**Background**

A university robotics team searches mock collapsed buildings for casualties. It needs a tracked rescue robot with an arm, driven by radio from out of sight. The students build, repair and rewire it themselves. One is built a year. Cost matters moderately: it is a middle-priced machine, and performance comes before the last saving.

The maker is a university workshop with general machining, sheet-metal, welding and printing equipment. It can order castings, mouldings, composites, gears, circuit boards, heat treatment and finishing from outside.

**Goals**

- Climb stairs of up to 40° with risers of up to 200 mm.
- Drive at 0.6 m/s on the level.
- Lift 5 kg at full reach. The tool must reach 1.4 m out from the arm's shoulder, and 1.7 m above the floor with the robot standing on its tracks.
- Work for 20 minutes on a charge, with a battery change that leaves the arm in place.
- Give the operator four camera pictures, a heat picture, a carbon dioxide reading, speech both ways and an all-round distance scan that the stowed arm doesn't block.
- Let the arm come off as one unit for driving-only runs.

**Constraints**

- With the arm stowed, at most 1.45 m long, 0.65 m wide and 0.70 m high, to fit the team's transport crate and narrow doorways.
- At most 77 kg, so that four people carry less than 20 kg each.
- A 24 V supply, to suit the team's chargers.
- An emergency stop must cut power to every motor, and nothing may drop or roll away when it does.
- Indoor use at 5 to 35 °C, in dust and loose gravel, without rain.

# The design

**What the stairs and the load ask**

A 200 mm riser at 40° puts the stair edges 311 mm apart (200 / sin 40°). To rest on two edges at all times, the robot needs 622 mm of track on the stairs. I expect it to weigh nearer 88 kg than 77, so I size the drives for 88. The slope then pulls with 88 x 9.81 x sin 40° = 555 N.

For the arm, the worst case is 5 kg held straight out.

**Short tracks with four swinging ones**

Two fixed tracks are the simple answer. To span 622 mm they would have to be long, and they would still meet a 200 mm riser with their axles only 110 mm up. I choose main tracks with axles 521 mm apart and a flipper at each corner, 254 mm from root to tip. Laid flat, they give 1,029 mm between the tip axles. Swung up, they reach over the first step.

Each flipper's track is driven by the main track's hub, so it needs no motor of its own. The hub runs in two 6008 bearings, 114 mm apart between their middles.

**One drive for each pair of flippers**

Four separate flipper drives would level the robot sideways too, but two more sets of motor, worm gear and clutch add about 6 kg. I join each pair by a 25 mm steel shaft through the hollow hubs.

Lifting one end takes half the weight at the flipper's length: 432 N x 0.254 m = 110 Nm. A 250 W motor with 43:1 and 30:1 reduction is rated at 190 Nm. A fall could load the gears far more, so the worm wheel sits on a cone clutch that slips at 230 Nm. The clutch runs in the worm's grease. If friction falls from 0.10 to 0.08, it slips at 184 Nm, which still lifts the robot.

**A narrow tub, with boxes inside the track loops**

Electronics in a box above the tracks would be easy to reach. The tracks' tops are 220 mm up, though, and the tallest unit is 66 mm. With tray and covers the deck would rise from 193 mm to about 305 mm, and the arm and mast with it. The robot would tip sooner on stairs, and its mast would end at about 0.73 m, over the 0.70 m allowed.

So the hull is a 148 mm wide tub between the tracks, with a box inside each loop for the motor drivers. Windows in the walls let one tray of electronics run from box to box.

The walls are 8 mm aluminium 6061, the side plates 6 mm and the floor 3 mm. At one robot a year, laser-cut plates with dowels and screws need only drilling jigs and axle seats bored plate by plate. A welded hull would have to be machined for its axle seats after welding.

**Tracks from chain and hose**

A moulded rubber belt needs a mould for six tracks a year. I use ANSI 40 roller chain with attachment links. Each of the 272 cleats is a piece of ribbed hose riveted to an aluminium channel. They are slow to make, but a torn one is replaced alone.

On the 40° stairs each side needs 278 N x 0.077 m = 21 Nm. A 400 W motor, 27:1 and a 13 to 26 tooth chain are rated at 30 Nm. At 96 rpm and 483 mm of chain a turn, the robot drives at 0.77 m/s.

**An arm that stows short and reaches far**

The upper arm is 490 mm and the forearm 565 mm. From the wrist's pitch axis it is 281 mm to the middle of the finger pads. That makes 1,336 mm, which is too short. A fixed forearm 64 mm longer would just reach, and at 1,354 mm the stowed robot would still fit its crate. I choose a 250 mm slide in the forearm instead. It adds weight and play, but it gives 1,586 mm, keeps the stowed robot at 1,290 mm, and pushes the gripper straight into a gap with one motor.

At full reach the shoulder carries the load, wrist and gripper, forearm and upper arm: 5 x 1.59 + 3.7 x 1.35 + 3.6 x 0.8 + 6.9 x 0.25 = 17.5 kg·m, or 172 Nm. The elbow carries about 96 Nm.

Worm drives suit these slow, heavily loaded joints. A single set at the shoulder would see about 890 MPa on its flanks; two share the load at about 630 MPa. Two sets also suggest the layout: two 60 mm tubes side by side, with the 42 mm motors inside. The shoulder is rated at 180 Nm and the elbow, with one set, at 115 Nm.

With the slide out, the middles of its piston and bush are only 82 mm apart. The 51 Nm there presses them with about 620 and 705 N. At a friction of 0.2 that costs 265 N of the screw's 440 N.

**Turret, wrist and fingers**

The turret turns on a crossed-roller ring and is rated at 50 Nm. On a 15° slope the loaded, stretched arm needs 177 x sin 15° = 46 Nm, since the shoulder stands 28 mm ahead of the turret's axis; slewing there is to be tested. On steeper ground the operator draws the arm in before slewing.

The wrist needs about 16 Nm in pitch and up to 18 Nm in roll, against ratings of 20 and 19 Nm. One worm between two wheels closes both fingers with 85 N at each pad. Holding 5 kg then takes a friction of 0.29, which rubber treads should give.

**Stopping without dropping anything**

The stop button opens a contactor in the motor supply; the computer stays on. An operator out of sight can't reach that button, so a radio stop at the control desk opens the same contactor, also when its signal is lost. Its receiver sits on the rear deck, because the aluminium hull would screen it. The tracks, shoulder, elbow and wrist roll have brakes that close without power. Flippers, turret, wrist pitch and fingers rely on single-start worms, and the slide on its screw. The tool's roll has only its gearhead, so an off-centre load may turn it. Its motor needs a spring-applied brake too, for which room in the gripper has to be found: only 4 mm are free between the motor and the nose camera.

**Power and cables**

A 22.2 V, 9 Ah pack feeds three breakers: one for each side and one for the arm. Cables rise through the turret's hollow post. Drivers for the slide and wrist sit out on the forearm and wrist, so one 8 mm cable with power, a data pair and four thin coaxial lines serves the forearm.

**Building and service**

Each wall is fitted out on the bench, then dowelled to the floor. The left wall goes first, with its hubs and the flipper shafts, then the right wall with its hubs. The electronics tray follows, then side plates, tracks and decks. The arm goes on complete with six M5 bolts and three plugs, and the flippers go on last. The battery lifts out through a hatch with four screws, clear of the arm.

**Check against the brief**

- Length 1.45 m: met, 1,290 mm over fingers and flat rear flippers, 1,297 mm with their tips fully tensioned.
- Width 0.65 m: met, 572 mm. Height 0.70 m: met, 617 mm.
- Mass 77 kg: missed. The pieces add up to about 88 kg. With the arm off, about 68 kg remain to carry, or 17 kg for each of four people. No single part can give up the 11 kg too many: will the team accept them if the arm is always carried apart, its 20 kg by two people on a second walk?
- Stairs: span and thrust suffice by calculation; grip and balance are to be tested.
- Speed 0.6 m/s: met, 0.77 m/s at 24 V and about 0.71 m/s at 22.2 V.
- Reach 1.4 m out and 1.7 m up: met, 1.59 m and 1.89 m.
- Payload 5 kg at full reach: to be tested, since the shoulder and the wrist's roll have only about 5% in hand. A drive that falls short needs a stronger motor. The front flippers must be down when the arm reaches forward: the loaded arm almost balances the hull about the front axle. The control software, still to be written, must ensure this from the encoders of both: it may unfold the arm only while the front flippers lie between flat and 30° down, and move them out of that range only once the arm is folded. Flat, they bring the tipping edge 254 mm further forward, and at 30° down still 220 mm.
- 20 minutes: to be tested. The pack holds 200 Wh, which allows 600 W on average, or 480 W if a fifth is left in, as is usual with such cells. A power budget for a search must come first.
- Battery change: met, the 50 mm pack slides out between the tracks, 220 mm up, and the stowed elbow, 276 mm up. Once worn chains are tensioned higher, the arm is raised first.
- Removable arm: met, with six bolts and three plugs.
- 24 V supply: open. The pack is of the 24 V class, but gives 24 V only when nearly full. Can the team's chargers charge six lithium polymer cells in series?
- Pictures and sensors: all fitted, but missed in that not all are seen at once. The video link has four channels, so the heat picture takes the place of the gripper camera's. Must all five show at once? That takes a fifth channel and one more coaxial line through the arm, whose 8 mm cable is nearly full and may have to be thicker. The scanner looks out above 580 mm, and the stowed arm ends at 516 mm.
- Emergency stop: missed at the tool's roll, which an off-centre load may turn. The button on the robot and the one at the control desk each cut power to every motor that moves it or its arm. The range of the radio stop and of the driving link is to be tested, and so is holding at every other joint without a brake; one that creeps needs a brake as well.
- 5 to 35 °C: to be tested at 35 °C, with one small fan in each side box.
- Dust and gravel: fans have filters and the flipper gears are sealed, but the tracks' chains run open. Wear is to be tested, and so is jamming by stones.
- Cost: not costed. The worm sets, cut to order, are the likely burden, and need quotes before release.

The model that follows doesn't yet have the tool's brake. It can't be released until that is in, the worm sets are quoted and you have answered on the weight, the pictures and the chargers.

design.py (build123d, millimetres) builds the pieces and their assembly, and ends with product, the parts list, where each made piece names the folder of its shop programs. Its other words: bodies: what moves as one, the first standing still; joins: how the copies of a body hold; joints: a tree, each at 0 in the pose drawn; stops: copies that meet at the end of a range; couples: gears, screws, belts and cables; cables: drawn only; order: each copy with the way it comes from, and how far; show: about six seconds of the product at work; yearly: how many are made in a year; spec: the ratings, loads, sizes and flows of such a product; drives: what moves each axis; tools: tool points with their payload; tolerances: datums, sizes and fits that matter, by piece. Part 1 of 6:

FILE: design.py
"""Tracked rescue robot with four flippers, a folding arm and a sensor mast."""

import math
from collections import defaultdict
from contextlib import contextmanager

from build123d import *


# ---------------------------------------------------------------- standard sizes
PITCH = {2.5: 0.45, 3: 0.5, 4: 0.7, 5: 0.8, 6: 1.0, 8: 1.25}  # ISO metric coarse
CLEARANCE = {2.5: 2.9, 3: 3.4, 4: 4.5, 5: 5.5, 6: 6.6, 8: 9.0}
CAP_HEAD = {2.5: 4.5, 3: 5.5, 4: 7, 5: 8.5, 6: 10, 8: 13}  # ISO 4762
BUTTON_HEAD = {3: 5.7, 4: 7.6, 5: 9.5, 6: 10.5, 8: 14}  # ISO 7380
SUNK_HEAD = 2.24  # ISO 10642, times the thread
HEX_KEY = {2.5: 2, 3: 2, 4: 2.5, 5: 3, 6: 4, 8: 5}
BEARINGS = {"3000": (10, 26, 12), "71800": (10, 19, 5), "6801": (12, 21, 5), "71801": (12, 21, 5), "6001": (12, 28, 8), "6902": (15, 28, 7), "3202": (15, 35, 15.9),
            "7904": (20, 37, 9), "6805": (25, 37, 7), "71905": (25, 42, 9), "6008": (40, 68, 15), "6709": (45, 55, 6), "6810": (50, 65, 7)}
NEEDLES = {"HK0808": (8, 12, 8), "BK1210": (12, 16, 10)}  # drawn cups, DIN 618; BK has a closed end
DOWEL = (4, 14)  # ISO 2338
SLIP = 0.06  # off the diameter of a spigot or a shaft that is pushed in by hand
BOND = 0.04  # gap for retaining compound between a pinion and its motor's shaft, whose flats carry the torque
LEAD_IN = 0.5
FIT = 0.02  # over the diameter of a bearing's standing outer ring or a carrier, which is pushed into its H7 seat

# Worm sets: module, teeth, the worm's pitch diameter; one start
WORM_SETS = {"flipper": (2.5, 30, 30), "turret": (1.5, 42, 17), "arm": (3, 19, 23), "pitch": (1.5, 17, 14.5), "finger": (1, 48, 14)}
CENTRES = {name: (module * teeth + worm_d) / 2 for name, (module, teeth, worm_d) in WORM_SETS.items()}

# ---------------------------------------------------------------- tracks: ANSI 40 chain with bent attachments
LINK, ROLLER_D, CHAIN_INSIDE, LINK_T, LINK_H = 12.7, 7.9, 8, 1.5, 12
TAB_TOP, TAB_HOLE, TAB_END, TAB_W = 8, 12.7, 17.5, 9.5
ROOT_TEETH, TIP_PITCHES, DRIVE_TEETH, MOTOR_TEETH = 38, 34, 26, 13
MAIN_LINKS, FLIPPER_LINKS, DRIVE_LINKS = 120, 76, 44
SPROCKET_T, SPROCKET_BORE, SPROCKET_PCD = 6, 48, 60
SPROCKET_ANGLES = (35, 145, 215, 325)  # uneven, so that twin sprockets can only go on in phase
CARRIER_W, CARRIER_H, CARRIER_T, MAIN_CARRIER_L = 24, 10, 1.5, 106
HOSE_L, HOSE_H, HOSE_WALL = 88, 23.6, 2.5
HOSE_W = CARRIER_W - 2 * CARRIER_T
STRIP_L, STRIP_W, STRIP_T = 86, 10, 1.5
RIVET_D, RIVET_HOLE, SHOULDER_D, SHOULDER_HOLE = 3.5, 3.6, 4.8, 5  # shoulder rivets
RIVET_GRIP, SHOULDER_L = LINK_T + CARRIER_T, HOSE_WALL + STRIP_T
RIVETS = [(0, -TAB_HOLE), (0, TAB_HOLE)]

# ---------------------------------------------------------------- hull; h is the height over the axles, w the distance from the middle plane
AXLE_X, AXLE_Z = (MAIN_LINKS - ROOT_TEETH) * LINK / 4, 110
WALL_W, WALL_T = 74, 8
TUB_W = WALL_W + WALL_T
SIDE_W, SIDE_T = 183, 6
HULL_W = SIDE_W + SIDE_T
HULL_H, TUB_H, SKIN_T, COVER_T = 59, 80, 3, 2
FLOOR_Z, DECK_Z = AXLE_Z - HULL_H, AXLE_Z + TUB_H + SKIN_T
NOSE = [(330, TUB_H), (345, 60), (345, -10), (296, -HULL_H)]
NOSE_SCREWS = [(1, 14), (1, 56), (2, 45)]  # edge of the nose, distance along it
EDGE_W = WALL_W + WALL_T / 2
BULKHEAD_X, BULKHEAD_T = 150, 8
SPONSON_X = BULKHEAD_X + BULKHEAD_T / 2
EAVES_X, EAVES_W = SPONSON_X + 2, HULL_W + 2
BULKHEAD_SIDE_H, BULKHEAD_WALL_H = (-43, 43), (-10, 45)
LID_SCREWS_X, FLOOR_SCREWS_X = (-100.5, -33.5, 33.5, 100.5), (-200, -75, 75, 200)
POST, POST_SCREWS_H = 10, (-50, 50)
DRIVER_X, DRIVER_SCREWS_H = 110, (-26, 21)
MAIN_W, FLIPPER_W, DRIVE_W = 148, 242, 101
MAIN_CHAINS_W = (MAIN_W - 2 * TAB_HOLE, MAIN_W + 2 * TAB_HOLE)
GUIDE_W, GUIDE_T, GUIDE_END = 16, 8, SPONSON_X + 18
# Main tensioner: two studs lift the shoes by up to 45, which takes up 18 mm of chain; an offset link then takes out a pitch
SHOE, SHOES_X, SHOE_SCREWS_X, SHOE_H = (40, 68, 8), (-140, 140), (-8, 8), HULL_H + SKIN_T + 0.8
TENSION_BAR, JACK_BAR, JACKS_X, JACK_L, JACK_NUT = (316, 20, 10), (16, 12), (-73, 73), 75, (13, 4)
BULKHEAD_DOWELS_H, FLOOR_DOWELS_X, BRACKET_DOWELS = (-23, 0), (-235, 235), [(-46, 14), (46, 14)]
FAN_W, FAN_HOLES = MAIN_W, [(a, b) for a in (-16, 16) for b in (-16, 16)]  # 40 mm fan
FAN_T, FILTER_T = 10, 5
TRACK_MOTOR_AT, MOTOR_TRAVEL, TRACK_PLATE_T = (107.8, -15), 4, 6  # it slides toward the middle to tension the drive chain
TRACK_PLATE_SCREWS = [(a, b) for a in (-25, 25) for b in (-33, 33)]
CASE_X, CASE_H, CASE_W, CASE_WALL, CASE_SCREWS = 67.5, 38, 121.5, 2, [(97, 42.5), (135, 42.5)]
DECK_SPLIT_X, FRONT_DECK_SCREWS_X, REAR_DECK_SCREWS_X = 52, (-250, 0), (66, 236, 318)
ARM_BOLTS_X = (-320, -180, 38)
BATTERY, BATTERY_AT = (150, 61, 50), (140, -41, 135.5)
BATTERY_TRAY_SCREWS_X, BATTERY_TRAY_SCREW_Z = (90, 190), 162
SOCKET, SOCKET_X, SOCKET_SCREWS = (52, 18, 16), 42, [(-22, 0), (22, 0)]  # under the tray, off the pack's middle, so that the pack goes in one way round
POLE, POLES_X, POLE_COLLAR_D = (8, 14), (-10, 10), 12  # 8 mm bullet contacts, 150 A
HATCH_SCREWS = [(BATTERY_AT[0] + a, BATTERY_AT[1] + b) for a in (-83, 83) for b in (-20, 20)]
DECK_GLANDS = [(145, 7), (170, 7), (195, 7), (240, -2), (268, -12)]
ISOLATOR_AT, STOP_AT, MAST_X, RADIO_AT = (252, -46), (300, 52), 305, (312, -46)
RECEIVER, RECEIVER_AT, RECEIVER_FEET = (84, 44, 24), (186, 46), [(-34, 15), (34, -15)]  # the radio stop's; its screws' heads clear the flipper motor under the deck
TRAY, TRAY_LIFT, TRAY_FEET = (124, 336, 2), 12, [(a, b) for a in (-56, 56) for b in (-MAIN_W, MAIN_W)]
BOARD, BOARD_LIFT = (58, 48, 1.6), 10
BOARD_HOLES = [(a * (BOARD[0] / 2 - 4), b * (BOARD[1] / 2 - 4)) for a in (-1, 1) for b in (-1, 1)]
BOARDS_AT = [(-31, 12), (31, 12)]
BOARD_PORTS = {"supply": (-13, -19), "encoder": (0, -19), "spare": (13, -19), "track": (-13, 19), "flipper": (0, 19), "serial": (13, 19)}
# Bought units, held by two M3 screws from below: size, places
TRAY_UNITS = {"Computer": ((100, 72, 34), [(0, -128)]), "Video server": ((100, 28, 66), [(0, -70)]), "Converter": ((74, 30, 50), [(0, -34)]),
              "Serial server": ((80, 22, 52), [(0, 56), (0, 84)]), "Network switch": ((100, 60, 26), [(0, 134)])}
FLOOR_UNITS = {"Contactor": ((44, 40, 50), [(180, -32)]), "Fuse holder": ((44, 36, 50), [(180, 16)]), "Inertial unit": ((44, 34, 20), [(-180, 0)])}

# ---------------------------------------------------------------- axles
HUB_D, HUB_BORE, HUB_W, DRUM_D = 40, 27, (58, 250), 72
HUB_KEY, HUB_KEY_W = (8, 5, 28), 224
HOUSING_D, HOUSING_FLANGE, HOUSING_PCD, HOUSING_L, HOUSING_STEP = 76, 96, 86, 23, (8, 14)
SEAL = (40, 52, 7)
BUSH = (25, 28, 20)
SHAFT_D, SHAFT_KEY = 25, (8, 7)  # DIN 6885
WORM_W, FLIPPER_WORM_A, FLIPPER_WHEEL_T = 42, CENTRES["flipper"], 20
BRACKET_X, BRACKET_CHEEK, BRACKET_Y, BRACKET_H = 52, 12, 25, 31
GEAR_ROOM, GEAR_WALL, GEAR_ROOM_Z, GEAR_LID_PCD = 84, 3, (-22, 12.5), 92  # the closed case round the wheel; z from the middle of the wheel
GEAR_SEAL, GEAR_SEAL_Z = (25, 35, 7), -39.5
GEAR_CAP, GEAR_CAP_X = (30, 4), -BRACKET_X - GEAR_WALL  # a rubber-cased sealing cap shuts the anvil's way behind the worm's far bearing
O_RING, O_RING_GROOVE, O_RING_ROOM = (60, 2.5), (3.6, 1.6), 1.9  # ISO 3601 face seal: bore and cord; the groove's width and depth; the height that it is squeezed to
BRACKET_SCREWS = [(-46, 0), (46, 0), (0, 14)]
MOTOR_PLATE_SCREWS = [(a, b) for a in (-25, 25) for b in (-19, 19)]
FLIPPER_WORM_SEATS = (BRACKET_X - BRACKET_CHEEK + 1, BRACKET_X - BEARINGS["7904"][2])
FLIPPER_WORM_END = FLIPPER_WORM_SEATS[0] + BEARINGS["7904"][2]
ENCODER_W, ENCODER_FEET = 40, (-22, 22)
SLIP_HUB_D, SLIP_HUB_Z, SLIP_NUT_Z, SLIP_SCREW_Z = 40, (-30, 14), (-24, -17), -27
# The limiter runs wet, in the worm's grease: 11.3 kN of disc springs on two 15 degree cones of mean radius 26.3 slip at 230 Nm with a friction of 0.1 (184 Nm at 0.08), at 28 MPa on the bronze.
CONE_D, CONE_ANGLE, CONE_Z, SLIP_SPRING_D = 55, 15, (1, 11.5), 62
CONE_ROOT_D = CONE_D - (FLIPPER_WHEEL_T - 2 * CONE_Z[0]) * math.tan(math.radians(CONE_ANGLE))

# ---------------------------------------------------------------- flippers; u runs from the root to the tip
FLIPPER_L, FLIPPER_R, PLATE_T, PLATE_GAP = 253.9, 50, 4, 60
OUTER_W, INNER_W = FLIPPER_W + PLATE_GAP / 2, FLIPPER_W - PLATE_GAP / 2
REAR_ANGLE, FRONT_ANGLE = 2 * 360 / ROOT_TEETH, 180 / ROOT_TEETH
SPACER_U, SPACER_T, EDGE_V = 135, 8, 43
EDGE_SCREWS, MIDDLE_SCREWS, EDGE_L, MIDDLE_L = (-45, 0, 45), (-33, 0, 33), 104, 90
RAIL_SCREWS, RAIL_T = (-22, 22), 15
CLAMP_PCD, CLAMP_L = 46, 20
TIP_SCREWS = [(a, b) for a in (-13, 13) for b in (-22, 22)]
AXLE_CAP_U, AXLE_CAP_V = 6, 10.5
AXLE_CAP_SCREWS = [(a * AXLE_CAP_U, b * AXLE_CAP_V) for a in (-1, 1) for b in (-1, 1)]
TIP_TRAVEL, WINDOW_U, WINDOW = (-1, 7), 211, (27, 30)  # the travel takes up more than one pitch of chain
TIP_W, TIP_AXLE_D, SLIDER_T, SLIDER_TAIL = 25, 12, 10, 37
HORN_U, TIP_JACK_L, TIP_JACK_HEAD = 206, 25, (8, 3.5)  # the jack screws' heads bear on the middle spacer's horns, and stand in the windows with their lock nuts
TIP_HUB_D, TIP_PCD = 35, 46
RING_D, RING_PCD = 90, 78
CIRCLIP, CIRCLIP_GROOVE = (50, 2, 5.1, 6.9), (47, 2.15, 4.5)  # DIN 471: shaft, thickness, widths of ring and lugs; the groove's diameter and width, and the land beside it

# ---------------------------------------------------------------- arm base and turret
BASE_T, BASE_X, BOX_X, BOX_Y, BOX_TOP = 4, (-332, 50), (-150, 50), 72, 286
BASE_Z = DECK_Z + BASE_T
BOX_SIDE_T, BOX_END_T = 3, 8
BOX_H = BOX_TOP - COVER_T - BASE_Z
BOX_ENDS_X = (BOX_X[0] + BOX_END_T / 2, BOX_X[1] - BOX_END_T / 2)
BOX_SIDE_SCREWS_Z, BOX_EDGE_SCREWS_Y = (25, 70), (-52, 0, 52)
ARM_DRIVER, ARM_DRIVER_Z = (160, 44, 24), 62
ARM_UNIT_FEET = [(-75, 17), (0, 17), (75, 17), (0, 1)]
ARM_DRIVER_SCREWS = [(x, ARM_DRIVER_Z + z) for x, z in ARM_UNIT_FEET]
PLUGS = {"power": (8, 56), "control": (46, 70), "video": (46, 38)}  # clear of the battery's way out
TERMINAL, TERMINAL_RAIL = (70, 44, 22), (10, 8)  # on the right side, across from the driver
TURRET_X, TURRET_HALF, TURRET_H = -272, 60, 32
TURRET_FEET = [(a, b) for a in (-52, 52) for b in (-62, 62)]
TURRET_WORM_A, TURRET_WORM_Z, TURRET_SEAT = CENTRES["turret"], 13, 43
SLEW = (35, 95, 15)  # crossed roller ring
SLEW_PCD = (45, 83)
POST_FOOT, POST_TENON = (60, 41, 15), (26, 7)  # the tenon's flats and length; the shoulder's heads swing past the foot's sides
TENON_PLAY = 0.15  # off the tenon's flats, filled with retaining compound
SLEW_Z = BASE_Z + TURRET_H - 1
TURRET_PLATE_SCREWS = [(-21, 3), (21, 3)]

# ---------------------------------------------------------------- upper arm
SHOULDER_X, SHOULDER_Z, UPPER_L = -300, 308, 490
ELBOW_X = SHOULDER_X + UPPER_L
TUBE_Y, ARM_WORM_A = 43, CENTRES["arm"]
HEAD_R, HEAD_HALF, HEAD_BORE, CAP_PCD, CAP_T = 39, 22, 66, 72, 4
HEAD_SPIGOT, IDLE_R, IDLE_PCD, ELBOW_EYE_R = 43, 27, 45, 32
POST_HALF, SHAFT_HALF = 16, 63.5
NECK_D, NECK_END, FLANGE_D, FLANGE_PCD, PLUG_T, PLUG_L = 50, 95, 72, 62, 6, 40
NECK_WEB, NECK_SCREWS_X, PLUG_SCREW_X = (66, 72), (47, 59), 10
UPPER_TUBE = (60, 2, UPPER_L - 2 * (NECK_END + PLUG_T))
UPPER_CABLE_HOLE, GROMMET_D = UPPER_TUBE[2] / 2, 7
ENCODER_COVER_H, COVER_RIM, ENCODER_WIRE_H = 14, 4.5, 8.8

# ---------------------------------------------------------------- forearm; f runs forward from the elbow, u upward from the tube's axis
FOREARM_RISE, FOREARM_L, SLIDE = 92, 565, 250
OUTER_TUBE, OUTER_F = (50, 3), (-72, 418)
INNER_TUBE, INNER_F = (40, 3), (90, 440)
RING_HALF, RING_R, RING_SCREWS_F = 34, 30, (-20, 20)
SLIDE_MOTOR_F, PISTON_F, SLIDE_LEAD = 28, 50, 3
SLIDE_KEY, KEY_FLOOR = (8, 36, 8), 16.5
SWITCHES_F, SWITCH_T, MAGNET_F = (62, 308), 5.3, 65
COLLAR_F, COLLAR_T, CONDUIT_AT, CONDUIT_D, CLIP_F = 385, 15, (12, -46), 20, 95
CAMERA_U = 78
BARREL_F, BARREL_CABLE_F, BARREL_COLLAR = (423, 474), 430, (54, 3)

# ---------------------------------------------------------------- wrist and gripper; f from the pitch axis
WRIST_DROP = CENTRES["pitch"]
WRIST_F, WRIST_R, WRIST_Y, PITCH_PLATE_T, GEAR_F, GEAR_T = (-91, -59), 30, 38, 4, -53, 7
ROLL_SEAT_F, ROLL_FACE_F, ROLL_HEX = -66.5, -68, 14
PITCH_TEETH, PITCH_PINION, TOOL_TEETH, TOOL_PINION = 46, 41, 43, 19  # module 1
TIES_F = (16, 30)  # behind the pitch motor's face
PITCH_MOTOR_Y, TOOL_MOTOR_U = -(PITCH_TEETH + PITCH_PINION) / 2, (TOOL_TEETH + TOOL_PINION) / 2
TEE_R, TEE_HALF, TEE_BORE, TEE_PCD, RIDGE_R, RIDGE_F, TEE_BLEND = 21, 23, 30, 35.5, 11.5, 24, 3
TEE_NECK_R, TEE_NECK_PCD, TEE_BACK = 19.5, 32, -31.5
CARRIER_F, LUG_HALF, LUG_FACE_Y, LUG_SCREWS_U, GREASE_PORTS = (GEAR_F + GEAR_T + 0.5, TEE_BACK), 16, 25, (-10, 10), (25, 335)
FORK_Y, FORK_T, FORK_R, FORK_BASE_F = 29, 5, 15, (44, 60)
FORK_SCREWS_U, SUN_BOSS_D, SUN_T = (-8, 8), 35, 6
PIN_D, PIN_FLATS = 12, 9  # pitch and finger shafts
PALM_F, DRUM_R, DRUM_Y, PALM_HALF, PALM_LID_T = 99, 28, CENTRES["finger"], 17.5, 6
PALM_END_SCREWS = [(13.5, 0), (0, -13.5), (0, 13.5)]
PALM_FRONT_SCREWS = [(0, -18), (0, 18)]
PALM_SCREWS = [(a, b) for a in (-23.5, 23.5) for b in (-14.5, 14.5)]
CHIN_SCREWS = [(a, b) for a in (-23.5, 23.5) for b in (-5.5, 5.5)]
DRUM_BORE, LID_SPIGOT_H = 51.5, 2.5
PALM_EDGE = 0.8
MESH_WINDOW = (30, 40, 5.5)  # opens the web between the drums, where the worm meets its wheels: length, width, corners
SHIM = (15, 18.9, 0.3)  # behind the outer ring of each finger worm bearing
FINGER_WORM_SEAT = DRUM_R - SHIM[2] - BEARINGS["71800"][2]
FINGER_U, FINGER_T, FINGER_BAR = 18.5, 8, 12
FINGER_LINE = [(0, 0), (28, 19), (72, 22), (102, 5), (137, 1), (195, 0)]
PAD_U, PAD_L, PAD_FACE, PAD_SCREWS, PAD_RIBS, TREAD_T = 182, 36, 12, (-9, 9), range(-15, 16, 6), 4
FINGER_OPEN, FINGER_SHUT, FINGER_BACK = 8, -5.3, 155

# ---------------------------------------------------------------- mast
MAST, MAST_TOP, HEAD_Z = (25, 3), 500, (476, 530)
MAST_FOOT_PCD, MAST_GROMMET_D = 39, 18
SCANNER_SCREWS = [(a, b) for a in (-20, 20) for b in (-20, 20)]

# Gearmotors: gearhead diameter and length, motor diameter and length, pilot diameter, shaft diameter and length, bolt circle, thread, screws
GEARMOTORS = {"Track motor": (62, 72, 65, 172, 40, 14, 36, 52, 5, 4), "Flipper motor": (52, 78, 50, 108, 26, 12, 24, 42, 4, 4),
              "Turret motor": (32, 43, 32, 76, 16, 8, 18, 26, 3, 4), "Shoulder motor": (42, 60, 36, 85, 22, 10, 24, 32, 4, 4),
              "Elbow motor": (42, 60, 40, 100, 22, 10, 24, 32, 4, 4), "Slide motor": (32, 30, 32, 66, 16, 12, 305, 26, 3, 4),
              "Pitch motor": (25, 28, 25, 44, 11, 6, 13, 19, 3, 2), "Tool motor": (22, 37, 22, 52, 8, 6, 10.5, 17, 3, 2),
              "Finger motor": (26, 35, 32, 18, 8, 6, 12, 18, 3, 2)}
ROLL_MOTOR = (40, 56, 32, 100)  # it lies in the barrel and the inner tube, its driver in its tail


# ================================================================ features

def polar(r, angle):
    return r * math.cos(math.radians(angle)), r * math.sin(math.radians(angle))


def circle(d, count=4, start=45):
    """Points on a bolt circle."""
    return [polar(d / 2, start + 360 * k / count) for k in range(count)]


def moved(points, x=0, y=0):
    return [(a + x, b + y) for a, b in points]


def spots(way, points):
    """Places at 3D points, with z along the way that a face looks."""
    return [Plane(point, z_dir=way).location for point in points]


def above(z, points):
    return spots((0, 0, 1), [(x, y, z) for x, y in points])


def below(z, points):
    return spots((0, 0, -1), [(x, y, z) for x, y in points])


def around(r, z, angles):
    """Places on a cylinder, looking outward."""
    return [Plane((*polar(r, a), z), z_dir=(*polar(1, a), 0)).location for a in angles]


def chamfered(corners):
    """A corner (r, z, c) is broken by c along both of its edges."""
    points = []
    for before, corner, after in zip(corners[-1:] + corners[:-1], corners, corners[1:] + corners[:1]):
        if len(corner) == 2:
            points.append(corner)
            continue
        for other in (before, after):
            share = corner[2] / math.dist(other[:2], corner[:2])
            points.append((corner[0] + (other[0] - corner[0]) * share, corner[1] + (other[1] - corner[1]) * share))
    return points


def spun(corners):
    return Solid.revolve(Face(Wire.make_polygon([(r, 0, z) for r, z in chamfered(list(corners))])), 360, Axis.Z)


def turned(*corners):
    """Revolves a half section (r, z) about z."""
    with BuildSketch(Plane.XZ) as section:
        Polygon(*chamfered(list(corners)), align=None)
    revolve(section.sketch, Axis.Z)


def sleeve(bore, outside, z0, z1, edge=0.3):
    turned((bore / 2, z0, edge), (outside / 2, z0, edge), (outside / 2, z1, edge), (bore / 2, z1, edge))


def drill_point(d):
    return d / 2 / math.tan(math.radians(59))


def holes(kind, size, places, depth, blind=False, recess=0):
    """Holes down from each place. "drilled" and "reamed" take a diameter; "clear", "sunk", "counterbored" and "tapped" a thread."""
    d = CLEARANCE[size] if kind in ("clear", "sunk", "counterbored") else size
    wall = [(d / 2, 0), (d / 2, -depth)]
    if kind == "sunk":
        wall[:1] = [(SUNK_HEAD * size / 2, 0), (d / 2, (d - SUNK_HEAD * size) / 2)]
    if kind == "counterbored":
        wall[:1] = [(CAP_HEAD[size] / 2 + 0.5, 0), (CAP_HEAD[size] / 2 + 0.5, -recess), (d / 2, -recess)]
    if blind and kind == "tapped":
        d = size - PITCH[size]
        wall += [(d / 2, -depth), (d / 2, -depth - 2 * PITCH[size])]
    cutter = spun([(0, 0), *wall, (0, wall[-1][1] - (drill_point(d) if blind else 0))])
    add([cutter.moved(place) for place in places], mode=Mode.SUBTRACT)


def broached(section, z0, z1, plane=Plane.XY):
    """A keyway or flatted bore, broached along the plane's normal."""
    extrude(plane.offset(z0) * section, z1 - z0, dir=plane.z_dir, mode=Mode.SUBTRACT)


def keyway(width, reach):
    with BuildSketch() as section:
        Rectangle(reach, width, align=(Align.MIN, Align.CENTER))
    return section.sketch


def flatted(d, flat, both=False):
    """A round of diameter d with a flat at that distance from its axis, toward +x."""
    with BuildSketch() as section:
        Circle(d / 2)
        with Locations((flat, 0)):
            Rectangle(2 * flat if both else d, d + 1, align=(Align.MAX, Align.CENTER), mode=Mode.INTERSECT)
    return section.sketch


def keyseat(width, length, floor, z):
    """A seat for a round-ended key in the +x side of a shaft."""
    with BuildSketch(Plane.YZ.offset(floor)) as seat:
        with Locations((0, z)):
            SlotOverall(length, width, rotation=90)
    extrude(seat.sketch, 10, mode=Mode.SUBTRACT)


def flats(distance, z0, z1, sides=(1,)):
    for side in sides:
        add(Solid.make_box(10, 40, z1 - z0, Plane((distance if side > 0 else -distance - 10, -20, z0))), mode=Mode.SUBTRACT)


def block(x, y, z, mode=Mode.ADD, radius=0):
    """A box between pairs of coordinates, its upright edges rounded."""
    with BuildSketch(Plane.XY.offset(z[0])) as outline:
        with Locations(((x[0] + x[1]) / 2, (y[0] + y[1]) / 2)):
            RectangleRounded(x[1] - x[0], y[1] - y[0], radius) if radius else Rectangle(x[1] - x[0], y[1] - y[0])
    extrude(outline.sketch, z[1] - z[0], mode=mode)


def rod(d, start, way, length, mode=Mode.ADD):
    add(Solid.make_cylinder(d / 2, length, Plane(start, z_dir=way)), mode=mode)


def bored(d, mouth, way, length):
    """A seat with a lead-in at its mouth."""
    cutter = spun([(0, 0), (d / 2 + LEAD_IN, 0), (d / 2, LEAD_IN), (d / 2, length), (0, length)])
    add(cutter.moved(Plane(mouth, z_dir=way).location), mode=Mode.SUBTRACT)


def slot(at, travel, width):
    """In a sketch: a hole drawn out along x, from one end of its travel to the other."""
    return Pos(at[0] + sum(travel) / 2, at[1]) * SlotCenterToCenter(travel[1] - travel[0], width, mode=Mode.PRIVATE)


def pitch_radius(teeth):
    return LINK / 2 / math.sin(math.pi / teeth)


def sprocket_outline(teeth):
    """Roller seats and straight flanks; one seat lies on +y."""
    r, seat, step = pitch_radius(teeth), ROLLER_D / 2 + 0.15, 360 / teeth
    edges = []
    for k in range(teeth):
        def at(out, side, turn=0):
            return Vector(r + out, side).rotate(Axis.Z, 90 + (k + turn) * step)
        mouth, tip = polar(seat, 120), Vector(*polar(r + 3.4, step / 2)) - Vector(r, 0) + Vector(*polar(0.9, step / 2 - 90))
        edges += [Edge.make_three_point_arc(at(mouth[0], -mouth[1]), at(-seat, 0), at(*mouth)), Edge.make_line(at(*mouth), at(tip.X, tip.Y)),
                  Edge.make_line(at(tip.X, tip.Y), at(tip.X, -tip.Y, 1)), Edge.make_line(at(tip.X, -tip.Y, 1), at(mouth[0], -mouth[1], 1))]
    return Face(Wire(edges))


BACKLASH = 0.08


def hobbed(teeth, z0, z1):
    """Cuts involute teeth of module 1 into a blank; one tooth points along +x."""
    pitch, base, root = teeth / 2, teeth / 2 * math.cos(math.radians(20)), teeth / 2 - 1.25

    def half_tooth(r):
        involute = [math.tan(a) - a for a in (math.acos(base / pitch), math.acos(min(base / r, 1)))]
        return math.degrees((math.pi / 2 - BACKLASH) / teeth + involute[0] - involute[1])

    radii = (root, pitch - 0.5, pitch + 0.3, pitch + 1.1)
    tooth = [(r, -half_tooth(r)) for r in radii] + [(r, half_tooth(r)) for r in radii[::-1]]
    outline = Wire.make_polygon([(*polar(r, a + 360 * k / teeth), z0) for k in range(teeth) for r, a in tooth])
    add(Solid.extrude(Face(outline), (0, 0, z1 - z0)), mode=Mode.INTERSECT, clean=False)


def folded(line, thickness, width, plane=Plane.XY):
    """Sheet bent along a line that is its inner face, with the metal to the left; centred on the plane."""
    ways = [(Vector(*b) - Vector(*a)).normalized() for a, b in zip(line, line[1:])]
    lefts = [Vector(-w.Y, w.X) for w in ways]
    outer = [Vector(*p) + (a + b) * (thickness / (1 + a.dot(b))) for p, a, b in zip(line, lefts[:1] + lefts, lefts + lefts[-1:])]
    with BuildSketch(plane) as section:
        Polygon(*line, *[(p.X, p.Y) for p in outer[::-1]], align=None)
        for corners, radius in (([Vector(*p) for p in line[1:-1]], thickness), (outer[1:-1], 2 * thickness)):
            fillet([v for v in section.vertices() if any((Vector(v) - c).length < 0.01 for c in corners)], radius)
    extrude(section.sketch, width / 2, both=True)


def chain_pins(teeth, span, links, phase=0.5):
    """The pins of a loop round two wheels on the x axis, anticlockwise from the back of the first."""
    r0, r1 = (pitch_radius(n) for n in teeth)
    leave = 270 + math.degrees(math.asin((r0 - r1) / span))
    a, b = Vector(*polar(r0, leave)), Vector(*polar(r1, leave)) + Vector(span, 0)
    runs = [(leave - 180) * teeth[0] / 360, (b - a).length / LINK, (360 - leave) * teeth[1] / 360]
    runs[1] += links / 2 - sum(runs)
    pins = []
    for k in range(links):
        s = (k + phase) % links
        s, side = (s, 1) if s <= links / 2 else (links - s, -1)
        if s <= runs[0]:
            p = Vector(*polar(r0, 180 + s * 360 / teeth[0]))
        elif s <= runs[0] + runs[1]:
            p = a + (b - a) * ((s - runs[0]) / runs[1])
        else:
            p = Vector(*polar(r1, -(links / 2 - s) * 360 / teeth[1])) + Vector(span, 0)
        pins.append(Vector(p.X, p.Y * side))
    return pins


def link_places(pins, first):
    """Every second link: x along the chain, y along its pins, z outward."""
    pairs = [(pins[k - 1], pins[k]) for k in range(first, len(pins), 2)]
    return [Plane((a + b) / 2, x_dir=b - a, z_dir=((b - a).Y, -(b - a).X, 0)).location for a, b in pairs]


SPROCKET_SCREWS = [polar(SPROCKET_PCD / 2, a) for a in SPROCKET_ANGLES]
MAIN_PINS = chain_pins((ROOT_TEETH, ROOT_TEETH), 2 * AXLE_X, MAIN_LINKS)
FLIPPER_PINS = chain_pins((ROOT_TEETH, TIP_PITCHES), FLIPPER_L, FLIPPER_LINKS)
DRIVE_SPAN = math.dist((AXLE_X, 0), TRACK_MOTOR_AT)
DRIVE_ANGLE = math.degrees(math.atan2(TRACK_MOTOR_AT[1], TRACK_MOTOR_AT[0] - AXLE_X))
DRIVE_PINS = chain_pins((DRIVE_TEETH, MOTOR_TEETH), DRIVE_SPAN, DRIVE_LINKS, (-90 - DRIVE_ANGLE) * DRIVE_TEETH / 360 % 1)
MOTOR_PIN = DRIVE_PINS[DRIVE_LINKS // 2] - Vector(DRIVE_SPAN, 0)
MOTOR_PHASE = DRIVE_ANGLE + math.degrees(math.atan2(MOTOR_PIN.Y, MOTOR_PIN.X)) - 90


# ================================================================ bought parts

def make_screw(kind, m, length):
    """ISO 4762 "Cap", ISO 7380 "Button", ISO 10642 "Sunk", ISO 4026 "Set" or a pan-head "Tapping" screw."""
    r, tip = m / 2, [(0, -length), (0.4 * m, -length), (m / 2, 0.1 * m - length)]
    if kind == "Cap":
        crown, head = m, [(r, 0), (CAP_HEAD[m] / 2, 0), (CAP_HEAD[m] / 2, m, 0.1 * m)]
    elif kind == "Button":
        crown, head = 0.55 * m, [(r, 0), (BUTTON_HEAD[m] / 2, 0), (BUTTON_HEAD[m] / 2, 0.08 * m), (0.4 * BUTTON_HEAD[m], 0.35 * m), (0.42 * m, 0.55 * m)]
    elif kind == "Sunk":
        crown, head = 0, [(r, r - SUNK_HEAD * r), (SUNK_HEAD * r, 0)]
    elif kind == "Tapping":
        crown, head, tip = 2.4, [(r, 0), (2.75, 0), (2.75, 1.4), (1.8, 2.4)], [(0, -length), (0.3, -length), (r, 2.3 - length)]
    else:
        crown, head = 0, [(r, 0)]
    with BuildPart() as screw:
        turned(*tip, *head, (0, crown))
        with BuildSketch(Plane.XY.offset(crown)):
            RegularPolygon((m / 2 if kind in ("Set", "Tapping") else HEX_KEY[m]) / 2, 6, major_radius=False)
        extrude(amount=-0.4 * m, mode=Mode.SUBTRACT)
    return screw.part


def make_hexagon(flats_size, height, bore=0, shank=None):
    """A nut, a standoff or, with a shank (d, length), a bolt."""
    with BuildPart() as hexagon:
        with BuildSketch():
            RegularPolygon(flats_size / 2, 6, major_radius=False)
            if bore:
                Circle(bore / 2, mode=Mode.SUBTRACT)
        extrude(amount=height)
        if shank:
            rod(shank[0], (0, 0, 0), (0, 0, -1), shank[1])
    return hexagon.part


def make_round(d, z0, z1, bore=0):
    """A plain pin, stud, bush or seal."""
    with BuildPart() as piece:
        turned((bore / 2, z0), (d / 2, z0), (d / 2, z1), (bore / 2, z1))
    return piece.part


def make_axle_bush():
    """Wrapped bearing bush; its flange lies on z = 0."""
    with BuildPart() as bush:
        turned((BUSH[0] / 2, -BUSH[2]), (BUSH[1] / 2, -BUSH[2]), (BUSH[1] / 2, 0), (17.5, 0), (17.5, 1.8), (BUSH[0] / 2, 1.8))
    return bush.part


def make_rivet():
    """As set, its rolled tail on z = 0. The shoulder passes the hose and clamps the carrier to the chain's tab, metal on metal; the head holds the strip."""
    head = -RIVET_GRIP - SHOULDER_L
    with BuildPart() as rivet:
        turned((0, head - 0.8), (3.5, head - 0.8), (3.5, head), (SHOULDER_D / 2, head), (SHOULDER_D / 2, -RIVET_GRIP), (RIVET_D / 2, -RIVET_GRIP), (RIVET_D / 2, 0), (2.6, 0), (2, 0.8), (0, 0.8))
    return rivet.part


def press_seat(number):
    """The bore for a bearing's outer ring: N7, or K7 for the thin 6801 and 6709, which would lose their play."""
    outside = BEARINGS[number][1]
    return round(outside - (0.01 if number in ("6801", "6709") else 0.02 if outside < 50 else 0.03), 2)


def make_grommet(hole, length, bore):
    """A push-in rubber bush; its flange lies on z = 0."""
    with BuildPart() as grommet:
        turned((bore / 2, -length), (hole / 2 + 0.1, -length, 0.4), (hole / 2 + 0.1, 0), (hole / 2 + 1.5, 0), (hole / 2 + 1.5, 1.5, 0.5), (bore / 2, 1.5, 0.4))
    return grommet.part


def make_ring(number, which):
    bore, outside, width = BEARINGS[number]
    split = bore + 0.32 * (outside - bore)
    return make_round(split, 0, width, bore) if which == "inner" else make_round(outside, 0, width, split + 0.1)


def make_needle_bearing(number):
    bore, outside, width = NEEDLES[number]
    with BuildPart() as cup:
        rod(outside, (0, 0, 0), (0, 0, 1), width)
        rod(bore + 0.04, (0, 0, width), (0, 0, -1), width - number.startswith("BK"), Mode.SUBTRACT)
    return cup.part


def make_key(width, height, length, form="A"):
    """DIN 6885, lying along z on the plane x = 0; form B has square ends, and bears over its whole length."""
    with BuildPart() as key:
        with BuildSketch(Plane.YZ):
            if form == "A":
                SlotOverall(length, width, rotation=90)
            else:
                Rectangle(width, length)
        extrude(amount=height)
    return key.part


def make_chain(pins, tabs=()):
    """A closed roller chain; tabs: the sides of its outer links that are bent attachments."""
    inside, outside = CHAIN_INSIDE / 2, CHAIN_INSIDE / 2 + 2 * LINK_T
    with BuildPart() as inner_link:
        with BuildSketch(Plane.XZ.offset(inside), Plane.XZ.offset(-inside - LINK_T)):
            SlotCenterToCenter(LINK, LINK_H)
        extrude(amount=LINK_T)
    with BuildPart() as outer_link:
        with BuildSketch(Plane.XZ.offset(outside - LINK_T), Plane.XZ.offset(-outside)):
            SlotCenterToCenter(LINK, LINK_H - 1.6)
        extrude(amount=LINK_T)
        for side in tabs:
            block((-TAB_W / 2, TAB_W / 2), sorted((side * (outside - LINK_T), side * outside)), (0, TAB_TOP))
            block((-TAB_W / 2, TAB_W / 2), sorted((side * outside, side * TAB_END)), (TAB_TOP - LINK_T, TAB_TOP))
            rod(RIVET_HOLE, (0, side * TAB_HOLE, 0), (0, 0, 1), TAB_TOP, Mode.SUBTRACT)
    roller = Solid.make_cylinder(ROLLER_D / 2, CHAIN_INSIDE, Plane.XY.offset(-inside))
    with BuildPart() as chain:
        add([solid.moved(place) for link, first in ((outer_link, 0), (inner_link, 1)) for place in link_places(pins, first) for solid in link.solids()]
            + [roller.moved(Location(pin)) for pin in pins], clean=False)
    return chain.part


def motor_screws(name):
    pcd, _, count = GEARMOTORS[name][7:]
    return circle(pcd, count, 45 if count == 4 else 90)


def make_gearmotor(name):
    """The case, its face on z = 0, with an encoder cap at the tail."""
    gear_d, gear_l, motor_d, motor_l, pilot, shaft_d, _, _, thread, _ = GEARMOTORS[name]
    tail, bore = -gear_l - motor_l, shaft_d / 2 + 0.05
    with BuildPart() as case:
        turned((0, tail), (motor_d / 2 - 1, tail, 1), (motor_d / 2 - 1, tail + motor_l / 6), (motor_d / 2, tail + motor_l / 6), (motor_d / 2, -gear_l - 1),
               (min(motor_d, gear_d) / 2 - 0.5, -gear_l - 0.5), (gear_d / 2, -gear_l), (gear_d / 2, 0, 0.3), (pilot / 2 - 0.05, 0), (pilot / 2 - 0.05, 2), (bore, 2), (bore, -12), (0, -12))
        for x, y in motor_screws(name):
            rod(thread, (x, y, 0), (0, 0, -1), 2.6 * thread, Mode.SUBTRACT)
    return case.part


def shaft_flat(name):
    return 0.4 * GEARMOTORS[name][5]


def make_motor_shaft(name):
    shaft_d, shaft_l = GEARMOTORS[name][5:7]
    with BuildPart() as shaft:
        turned((0, -11.9), (shaft_d / 2, -11.9), (shaft_d / 2, shaft_l, 0.3), (0, shaft_l))
        if name != "Slide motor":
            flats(shaft_flat(name), 2.5, shaft_l)
    return shaft.part


def make_roll_motor():
    """The case, its face on z = 0, with four tapped holes round its gearhead."""
    gear_d, gear_l, motor_d, motor_l = ROLL_MOTOR
    with BuildPart() as case:
        turned((0, -gear_l - motor_l), (motor_d / 2, -gear_l - motor_l, 1), (motor_d / 2, -gear_l), (gear_d / 2, -gear_l, 0.5), (gear_d / 2, 0, 0.5), (10.05, 0), (10.05, -12), (0, -12))
        for angle in END_SCREWS:
            rod(4, (*polar(gear_d / 2, angle), ROLL_SCREW_Z), (*polar(-1, angle), 0), 6, Mode.SUBTRACT)
    return case.part


def make_roll_motor_shaft():
    """A hexagon with a tapped end, on a shoulder."""
    shoulder, end = ROLL_SEAT_F + 1 - ROLL_FACE_F, WRIST_F[1] - ROLL_FACE_F - 0.1
    with BuildPart() as shaft:
        turned((0, -11.9), (10, -11.9), (10, shoulder), (0, shoulder))
        with BuildSketch(Plane.XY.offset(shoulder)):
            RegularPolygon(ROLL_HEX / 2, 6, major_radius=False)
        extrude(amount=end - shoulder)
        rod(5, (0, 0, end), (0, 0, -1), 12, Mode.SUBTRACT)
    return shaft.part


def worm_radius(name):
    """Worms are drawn just under their pitch diameter; their bores leave room for the tips, one module further out"""
    return WORM_SETS[name][2] / 2 - 0.2


def motor_socket(motor, end, depth):
    with BuildSketch(Plane.XY.offset(end)) as socket:
        add(flatted(GEARMOTORS[motor][5] + 0.04, shaft_flat(motor) + 0.02))
    extrude(socket.sketch, -depth, mode=Mode.SUBTRACT)


def make_worm(name, half, journal, seats, ends):
    """A worm about z = 0, with a flatted socket for the motor in its +z end. Its other end is no thicker than its root, so it screws in past the wheel."""
    motor, r, j = f"{name.title()} motor", worm_radius(name), journal / 2
    with BuildPart() as worm:
        turned((0, ends[0]), (j, ends[0], 0.3), (j, seats[0]), (j + 0.7, seats[0]), (j + 0.7, -half), (r, -half), (r, half),
               (j + 0.7, half), (j + 0.7, seats[1]), (j, seats[1]), (j, ends[1], 0.3), (0, ends[1]))
        motor_socket(motor, ends[1], GEARMOTORS[motor][6])
    return worm.part


def wheel_rim(name, bore, width, z=0):
    """A worm wheel's rim at its outside diameter, throated round the worm; its teeth are left undrawn"""
    module, teeth, worm_d = WORM_SETS[name]
    r, w = module * (teeth / 2 + 1.25), width / 2
    turned((bore / 2, z - w), (r, z - w, 0.3), (r, z + w, 0.3), (bore / 2, z + w))
    add(Solid.make_torus(CENTRES[name], worm_d / 2 + 0.2, Plane.XY.offset(z)), mode=Mode.SUBTRACT)


def make_worm_wheel(name, width, hub_d, hub_l, bore, pin=0):
    """A bronze wheel with a keyway or, at z = pin, a cross hole."""
    with BuildPart() as wheel:
        wheel_rim(name, hub_d, width)
        sleeve(bore, hub_d, -hub_l / 2, hub_l / 2)
        if pin:
            rod(4, (-hub_d, 0, pin), (1, 0, 0), 2 * hub_d, Mode.SUBTRACT)
        else:
            broached(keyway(SHAFT_KEY[0], bore / 2 + 3.3), -hub_l / 2, hub_l / 2)
    return wheel.part


def make_flipper_wheel():
    """It drives the shaft by friction on the two cones in its bore, and turns on them when a flipper is struck."""
    face = FLIPPER_WHEEL_T / 2
    with BuildPart() as wheel:
        wheel_rim("flipper", CONE_D, FLIPPER_WHEEL_T)
        turned((CONE_D / 2, -face), (CONE_D / 2, face), (CONE_ROOT_D / 2, CONE_Z[0]), (CONE_ROOT_D / 2, -CONE_Z[0]))
    return wheel.part


def cone_corners(side):
    """One cone of the limiter in (r, z), from the hub's barrel round to it again."""
    r = SLIP_HUB_D / 2
    return [(a, side * z) for a, z in ((r, CONE_Z[0]), (CONE_ROOT_D / 2, CONE_Z[0]), (CONE_D / 2, FLIPPER_WHEEL_T / 2), (CONE_D / 2, CONE_Z[1]), (r, CONE_Z[1]))]


def make_slip_hub():
    """The keyed hub of a wet cone torque limiter, as worm gearboxes have it, with its fixed cone."""
    (z0, z1), r = SLIP_HUB_Z, SLIP_HUB_D / 2
    with BuildPart() as hub:
        turned((SHAFT_D / 2, z0, LEAD_IN), (r, z0, 1), *cone_corners(1), (r, z1, LEAD_IN), (SHAFT_D / 2, z1, LEAD_IN))
        broached(keyway(SHAFT_KEY[0], SHAFT_D / 2 + 3.3), z0, z1)
        rod(4, (0, 0, SLIP_SCREW_Z), (0, 1, 0), r, Mode.SUBTRACT)
    return hub.part


def make_slip_nut():
    """The limiter's lock nut, with its captive disc springs and the loose cone, which is keyed to the hub, drawn as one"""
    (back, front), r, rim = SLIP_NUT_Z, SLIP_HUB_D / 2, SLIP_SPRING_D / 2
    with BuildPart() as nut:
        turned(*cone_corners(-1)[:-1], (rim, -CONE_Z[1]), (rim, front + 1), (26, front), (26, back, 1), (r, back))
    return nut.part


def make_o_ring():
    with BuildPart() as ring:
        Torus(sum(O_RING) / 2, O_RING[1] / 2)
    return ring.part


POST_SCREWS = [(x, y) for x, y in circle(SLEW_PCD[0], 8, 0) if abs(y) < POST_FOOT[1] / 2]


def tenon_section(d, width):
    """The end of the turret post's spigot, or its socket, with the flats toward +y and -y."""
    return flatted(d, width / 2, True).rotate(Axis.Z, 90)


def make_turret_wheel():
    """Its hub lies on z = 0 under the slewing ring, and drives the post by the flats of its tenon, which is set in retaining compound."""
    depth = POST_TENON[1] + 0.5
    with BuildPart() as wheel:
        wheel_rim("turret", 55, 14, -18)
        turned((15, -25, 3), (27.5, -25), (27.5, 0), (12, 0), (12, -depth), (15, -depth))
        broached(tenon_section(SLEW[0], POST_TENON[0]), -depth, 0)
        holes("counterbored", 4, below(-25, POST_SCREWS), 25, recess=15)
    return wheel.part


def make_slew_ring(which):
    with BuildPart() as ring:
        if which == "inner":
            sleeve(SLEW[0], 62, 0, SLEW[2])
            holes("clear", 4, above(SLEW[2], circle(SLEW_PCD[0], 8, 0)), SLEW[2])
        else:
            sleeve(62.2, SLEW[1], 0, SLEW[2])
            holes("tapped", 4, above(SLEW[2], circle(SLEW_PCD[1], 8, 22.5)), SLEW[2])
    return ring.part


def unit_screws(size):
    return [(-0.3 * size[0], 0), (0.3 * size[0], 0)]


def make_unit(size, screws=None, thread=3, fins=0):
    """A cased unit that stands on z = 0, with tapped holes in its foot."""
    with BuildPart() as unit:
        block((-size[0] / 2, size[0] / 2), (-size[1] / 2, size[1] / 2), (0, size[2]), radius=2)
        for k in range(fins):
            x = (k - (fins - 1) / 2) * size[0] / (fins + 1)
            block((x - 2, x + 2), (-size[1] / 2, size[1] / 2), (size[2] - 4, size[2]), Mode.SUBTRACT)
        for x, y in screws or unit_screws(size):
            rod(thread, (x, y, 0), (0, 0, 1), 2.6 * thread, Mode.SUBTRACT)
    return unit.part


def make_arm_terminal():
    """It hangs from a rail as long as the arm driver."""
    with BuildPart() as terminal:
        add(make_unit(TERMINAL, ARM_UNIT_FEET))
        block((-ARM_DRIVER[0] / 2, ARM_DRIVER[0] / 2), (TERMINAL[1] / 2 - TERMINAL_RAIL[0], TERMINAL[1] / 2), (0, TERMINAL_RAIL[1]))
        for x, y in ARM_UNIT_FEET:
            rod(3, (x, y, 0), (0, 0, 1), TERMINAL_RAIL[1], Mode.SUBTRACT)
    return terminal.part


def make_camera(size, lens_d):
    """It stands on z = 0 and looks along +x."""
    with BuildPart() as camera:
        add(make_unit(size))
        rod(lens_d, (size[0] / 2, 0, size[2] / 2), (1, 0, 0), 8)
        rod(lens_d - 5, (size[0] / 2 + 5, 0, size[2] / 2), (1, 0, 0), 3, Mode.SUBTRACT)
    return camera.part


def make_scanner():
    with BuildPart() as scanner:
        add(make_unit((60, 60, 42), SCANNER_SCREWS))
        turned((0, 42), (27, 42), (27, 48), (24, 50), (26, 74), (30, 75), (30, 87, 3), (0, 87))
    return scanner.part


def make_radio():
    """Outdoor access point with its panel antenna on top."""
    with BuildPart() as radio:
        add(make_unit((34, 26, 166)))
        block((-21, 21), (-16, 16), (166, 243), radius=4)
        block((-4, 4), (-15, -13), (50, 158))
    return radio.part


def make_fan():
    with BuildPart() as fan:
        block((-20, 20), (-20, 20), (0, 10), radius=3)
        rod(37, (0, 0, 0), (0, 0, 1), 10, Mode.SUBTRACT)
        rod(18, (0, 0, 0), (0, 0, 1), 10)
        with PolarLocations(13.5, 7):
            Box(11, 3, 8, align=(Align.CENTER, Align.CENTER, Align.MIN))
        holes("clear", 3, above(10, FAN_HOLES), 10)
    return fan.part


def make_filter():
    """A guard with its dust mat, over a 40 mm fan or vent."""
    with BuildPart() as guard:
        block((-20, 20), (-20, 20), (0, FILTER_T), radius=3)
        with Locations((0, 0, FILTER_T)), GridLocations(5, 0, 6, 1):
            Box(3.5, 24, 3, mode=Mode.SUBTRACT)
        holes("clear", 3, above(FILTER_T, FAN_HOLES), FILTER_T)
    return guard.part

def make_battery_liner(length):
    """Keeps the cells off the tray and its screws."""
    _, width, thickness = BATTERY_LINER
    with BuildPart() as liner:
        block((-length / 2, length / 2), (-width / 2, width / 2), (0, thickness))
    return liner.part


def make_battery():
    """Its live contacts lie sunk in its underside, and drop onto the socket's pins; the strap that lifts it out is left undrawn"""
    with BuildPart() as battery:
        block((-BATTERY[0] / 2, BATTERY[0] / 2), (-BATTERY[1] / 2, BATTERY[1] / 2), (0, BATTERY[2]))
        chamfer(battery.edges(), 2)
        for x in POLES_X:
            bored(POLE[0] + 0.05, (SOCKET_X + x, 0, 0), (0, 0, 1), POLE[1] + 1)
    return battery.part


def make_battery_socket():
    """It hangs under z = 0. Its two floating pins rise through the tray in insulating collars, and are dead once the pack is out."""
    with BuildPart() as socket:
        add(make_unit(SOCKET, SOCKET_SCREWS).rotate(Axis.X, 180))
        pin = spun([(0, 0), (POLE_COLLAR_D / 2, 0), (POLE_COLLAR_D / 2, COVER_T), (POLE[0] / 2, COVER_T), (POLE[0] / 2, COVER_T + POLE[1], 1.5), (0, COVER_T + POLE[1])])
        add([pin.moved(Pos(x, 0, 0)) for x in POLES_X])
    return socket.part


def make_shaft_encoder():
    """Hollow-shaft case about z, on a foot that stands on the floor."""
    with BuildPart() as case:
        with BuildSketch(Plane.XY.offset(-9)):
            Circle(29)
            with Locations((0, -HULL_H / 2)):
                Rectangle(58, HULL_H)
            Circle(17.1, mode=Mode.SUBTRACT)
        extrude(amount=18)
        for x in ENCODER_FEET:
            rod(4, (x, -HULL_H, 0), (0, 1, 0), 12, Mode.SUBTRACT)
    return case.part


def make_encoder_rotor():
    """The encoder's hollow shaft, with a set screw in its collar."""
    with BuildPart() as rotor:
        turned((SHAFT_D / 2, -10), (17, -10), (17, 9.5), (19, 9.5), (19, 17), (SHAFT_D / 2, 17))
        rod(4, (0, 0, 13), (0, 1, 0), 20, Mode.SUBTRACT)
    return rotor.part


def make_gland():
    with BuildPart() as gland:
        turned((5, -8), (8, -8), (8, 0), (10.5, 0), (10.5, 3.5), (7.6, 3.5), (7.6, 5.5), (10.6, 5.5), (10.6, 19), (7.6, 25), (5, 25))
    return gland.part


def make_panel_part(neck_d, neck_l, *head):
    """A switch, socket or plug with its neck down through the panel z = 0."""
    with BuildPart() as piece:
        turned((0, -neck_l), (neck_d / 2, -neck_l), (neck_d / 2, 0), *head, (0, head[-1][1]))
    return piece.part


def make_isolator():
    with BuildPart() as switch:
        add(make_panel_part(22, 32, (17, 0), (17, 6, 1), (9, 6), (9, 12)))
        block((-16, 16), (-4, 4), (12, 24), radius=2)
    return switch.part


def make_arm_plug():
    """A round locking plug, mated, with its bright backshell."""
    return make_panel_part(22, 14, (15, 0), (15, 4), (12, 4), (12, 12), (14.5, 12), (14.5, 30, 1), (11, 30), (11, 52), (12.5, 52), (12.5, 62), (7, 70))


def make_conduit_fitting():
    """Its spigot sits in a hole of 22 under z = 0."""
    with BuildPart() as fitting:
        turned((11.15, -6), (11.15, 0), (13, 0), (13, 12, 1), (CONDUIT_D / 2 + 0.2, 12), (CONDUIT_D / 2 + 0.2, -6))
    return fitting.part


def make_cone_washer(m):
    """An anodised washer for a countersunk head."""
    with BuildPart() as washer:
        turned((CLEARANCE[m] / 2, 0), (1.5 * m, 0), (1.5 * m, 1), (SUNK_HEAD * m / 2 + 0.3, 0.65 * m), (SUNK_HEAD * m / 2, 0.65 * m), (CLEARANCE[m] / 2, 0.65 * m - (SUNK_HEAD * m - CLEARANCE[m]) / 2))
    return washer.part


def make_cable_tie():
    r = GEARMOTORS["Pitch motor"][0] / 2
    with BuildPart() as tie:
        turned((r, 0), (r + 0.8, 0), (r + 0.8, 2.5), (r, 2.5))
        block((r + 0.2, r + 4), (-2.3, 2.3), (-1, 3.5))
    return tie.part


def make_conduit_clip():
    """A band round the forearm and the conduit."""
    with BuildPart() as clip:
        with BuildSketch():
            for grown, mode in ((1, Mode.ADD), (0, Mode.SUBTRACT)):
                Circle(OUTER_TUBE[0] / 2 + grown, mode=mode)
                with Locations(CONDUIT_AT):
                    Circle(CONDUIT_D / 2 + 0.2 + grown, mode=mode)
                if grown:
                    SlotCenterPoint([c / 2 for c in CONDUIT_AT], CONDUIT_AT, 4)
        extrude(amount=6)
    return clip.part


def make_limit_switch():
    """A Hall switch, worked through the tube's wall by the magnet that the tube shuts into the piston."""
    with BuildPart() as switch:
        block((-3, 15), (-4, 4), (0, SWITCH_T), radius=1)
        holes("clear", 3, above(SWITCH_T, [(0, 0)]), SWITCH_T)
    return switch.part


def make_driver_box(size, screws):
    """A small cased servo driver with keyed plugs, screwed down through its case."""
    with BuildPart() as box:
        block((-size[0] / 2, size[0] / 2), (-size[1] / 2, size[1] / 2), (0, size[2]), radius=2)
        holes("clear", 3, above(size[2], screws), size[2])
    return box.part


def make_slide_nut():
    with BuildPart() as nut:
        turned((6.05, -5), (19, -5), (19, 0), (10.97, 0), (10.97, 20), (6.05, 20))
        holes("sunk", 3, below(-5, circle(30)), 5)
    return nut.part


# ================================================================ hull

def nose_places(sign=1, lift=0):
    """The end cover's screws on a wall's edge, in (x, h)."""
    found = []
    for edge, along in NOSE_SCREWS:
        a, b = Vector(*NOSE[edge]), Vector(*NOSE[edge + 1])
        way = (b - a).normalized()
        out = Vector(-way.Y, way.X)
        at = a + way * along + out * lift
        found.append(((sign * at.X, at.Y), (sign * out.X, out.Y, 0)))
    return found


BULKHEAD_WALL_SCREWS = [(s * BULKHEAD_X, h) for s in (-1, 1) for h in BULKHEAD_WALL_H]
BULKHEAD_SIDE_SCREWS = [(s * BULKHEAD_X, h) for s in (-1, 1) for h in BULKHEAD_SIDE_H]
BRACKET_WALL_SCREWS = moved(BRACKET_SCREWS, -AXLE_X, FLIPPER_WORM_A)
BATTERY_WALL_SCREWS = [(x, BATTERY_TRAY_SCREW_Z - AXLE_Z) for x in BATTERY_TRAY_SCREWS_X]
JACK_BAR_SCREWS = [(x, HULL_H - JACK_BAR[1] / 2) for x in JACKS_X]
WALL_DOWELS = [(s * BULKHEAD_X, BULKHEAD_DOWELS_H[0]) for s in (-1, 1)]
SIDE_DOWELS = [(s * BULKHEAD_X, BULKHEAD_DOWELS_H[1]) for s in (-1, 1)]
BRACKET_WALL_DOWELS = moved(BRACKET_DOWELS, -AXLE_X, FLIPPER_WORM_A)
TRACK_WALL_SCREWS = moved(TRACK_PLATE_SCREWS, *TRACK_MOTOR_AT)
GUIDE_SCREWS = [(s * BULKHEAD_X, w) for s in (-1, 1) for w in MAIN_CHAINS_W]


def tub_wall(side):
    """In (x, h), its inner face on z = 0; side is 1 for the left wall and -1 for the right."""
    with BuildPart() as wall:
        with BuildSketch() as outline:
            Polygon(*NOSE[::-1], *[(-x, h) for x, h in NOSE], align=None)
            fillet(outline.vertices().filter_by(lambda v: abs(v.X) > NOSE[1][0] - 1), 3)
            with Locations((-AXLE_X, 0), (AXLE_X, 0)):
                Circle((HOUSING_D + FIT) / 2, mode=Mode.SUBTRACT)
            with Locations((0, 2)):
                RectangleRounded(132, 106, 4, mode=Mode.SUBTRACT)
            add(slot((-TRACK_MOTOR_AT[0], TRACK_MOTOR_AT[1]), (0, MOTOR_TRAVEL), GEARMOTORS["Track motor"][2] + 1.5), mode=Mode.SUBTRACT)
            add(slot(TRACK_MOTOR_AT, (-MOTOR_TRAVEL, 0), GEARMOTORS["Track motor"][0] + 0.4), mode=Mode.SUBTRACT)
            add([slot(at, (-MOTOR_TRAVEL, 0), 5.8) for at in TRACK_WALL_SCREWS], mode=Mode.SUBTRACT)
        extrude(amount=WALL_T)
        for sign in (-1, 1):
            holes("tapped", 4, below(0, moved(circle(HOUSING_PCD), sign * AXLE_X)), WALL_T)
            for at, way in nose_places(sign):
                holes("tapped", 4, spots(way, [(*at, WALL_T / 2)]), 10, blind=True)
        holes("sunk", 5, above(WALL_T, BRACKET_WALL_SCREWS), WALL_T)
        holes("sunk", 4, below(0, BULKHEAD_WALL_SCREWS + JACK_BAR_SCREWS), WALL_T)
        holes("tapped", 3, above(WALL_T, CASE_SCREWS), WALL_T)
        holes("reamed", DOWEL[0], above(WALL_T, WALL_DOWELS + BRACKET_WALL_DOWELS), WALL_T)
        holes("reamed", DOWEL[0], spots((0, -1, 0), [(x, -HULL_H, WALL_T / 2) for x in FLOOR_DOWELS_X]), DOWEL[1] - SKIN_T + 1, blind=True)
        holes("tapped", 4, spots((0, -1, 0), [(x, -HULL_H, WALL_T / 2) for x in FLOOR_SCREWS_X]), 11, blind=True)
        holes("tapped", 4, spots((0, 1, 0), [(side * x, TUB_H, WALL_T / 2) for x in FRONT_DECK_SCREWS_X + REAR_DECK_SCREWS_X]), 9, blind=True)
        holes("tapped", 5, spots((0, 1, 0), [(side * x, TUB_H, WALL_T / 2) for x in ARM_BOLTS_X]), 11, blind=True)
        if side > 0:
            holes("tapped", 3, below(0, BATTERY_WALL_SCREWS), WALL_T)
    return wall.part


def make_left_wall():
    return tub_wall(1)


def make_right_wall():
    return tub_wall(-1)


def make_side_plate():
    with BuildPart() as plate:
        with BuildSketch():
            SlotCenterToCenter(2 * AXLE_X, 2 * HULL_H)
            with Locations((-AXLE_X, 0), (AXLE_X, 0)):
                Circle((HOUSING_D + FIT) / 2, mode=Mode.SUBTRACT)
        extrude(amount=SIDE_T)
        for sign in (-1, 1):
            holes("tapped", 4, above(SIDE_T, moved(circle(HOUSING_PCD), sign * AXLE_X)), SIDE_T)
            holes("tapped", 3, spots((0, sign, 0), [(x, sign * HULL_H, SIDE_T / 2) for x in LID_SCREWS_X]), 8, blind=True)
        holes("sunk", 4, above(SIDE_T, BULKHEAD_SIDE_SCREWS + JACK_BAR_SCREWS + [(0, h) for h in POST_SCREWS_H] + [(s * DRIVER_X, h) for s in (-1, 1) for h in DRIVER_SCREWS_H]), SIDE_T)
        holes("reamed", DOWEL[0], above(SIDE_T, SIDE_DOWELS), SIDE_T)
    return plate.part
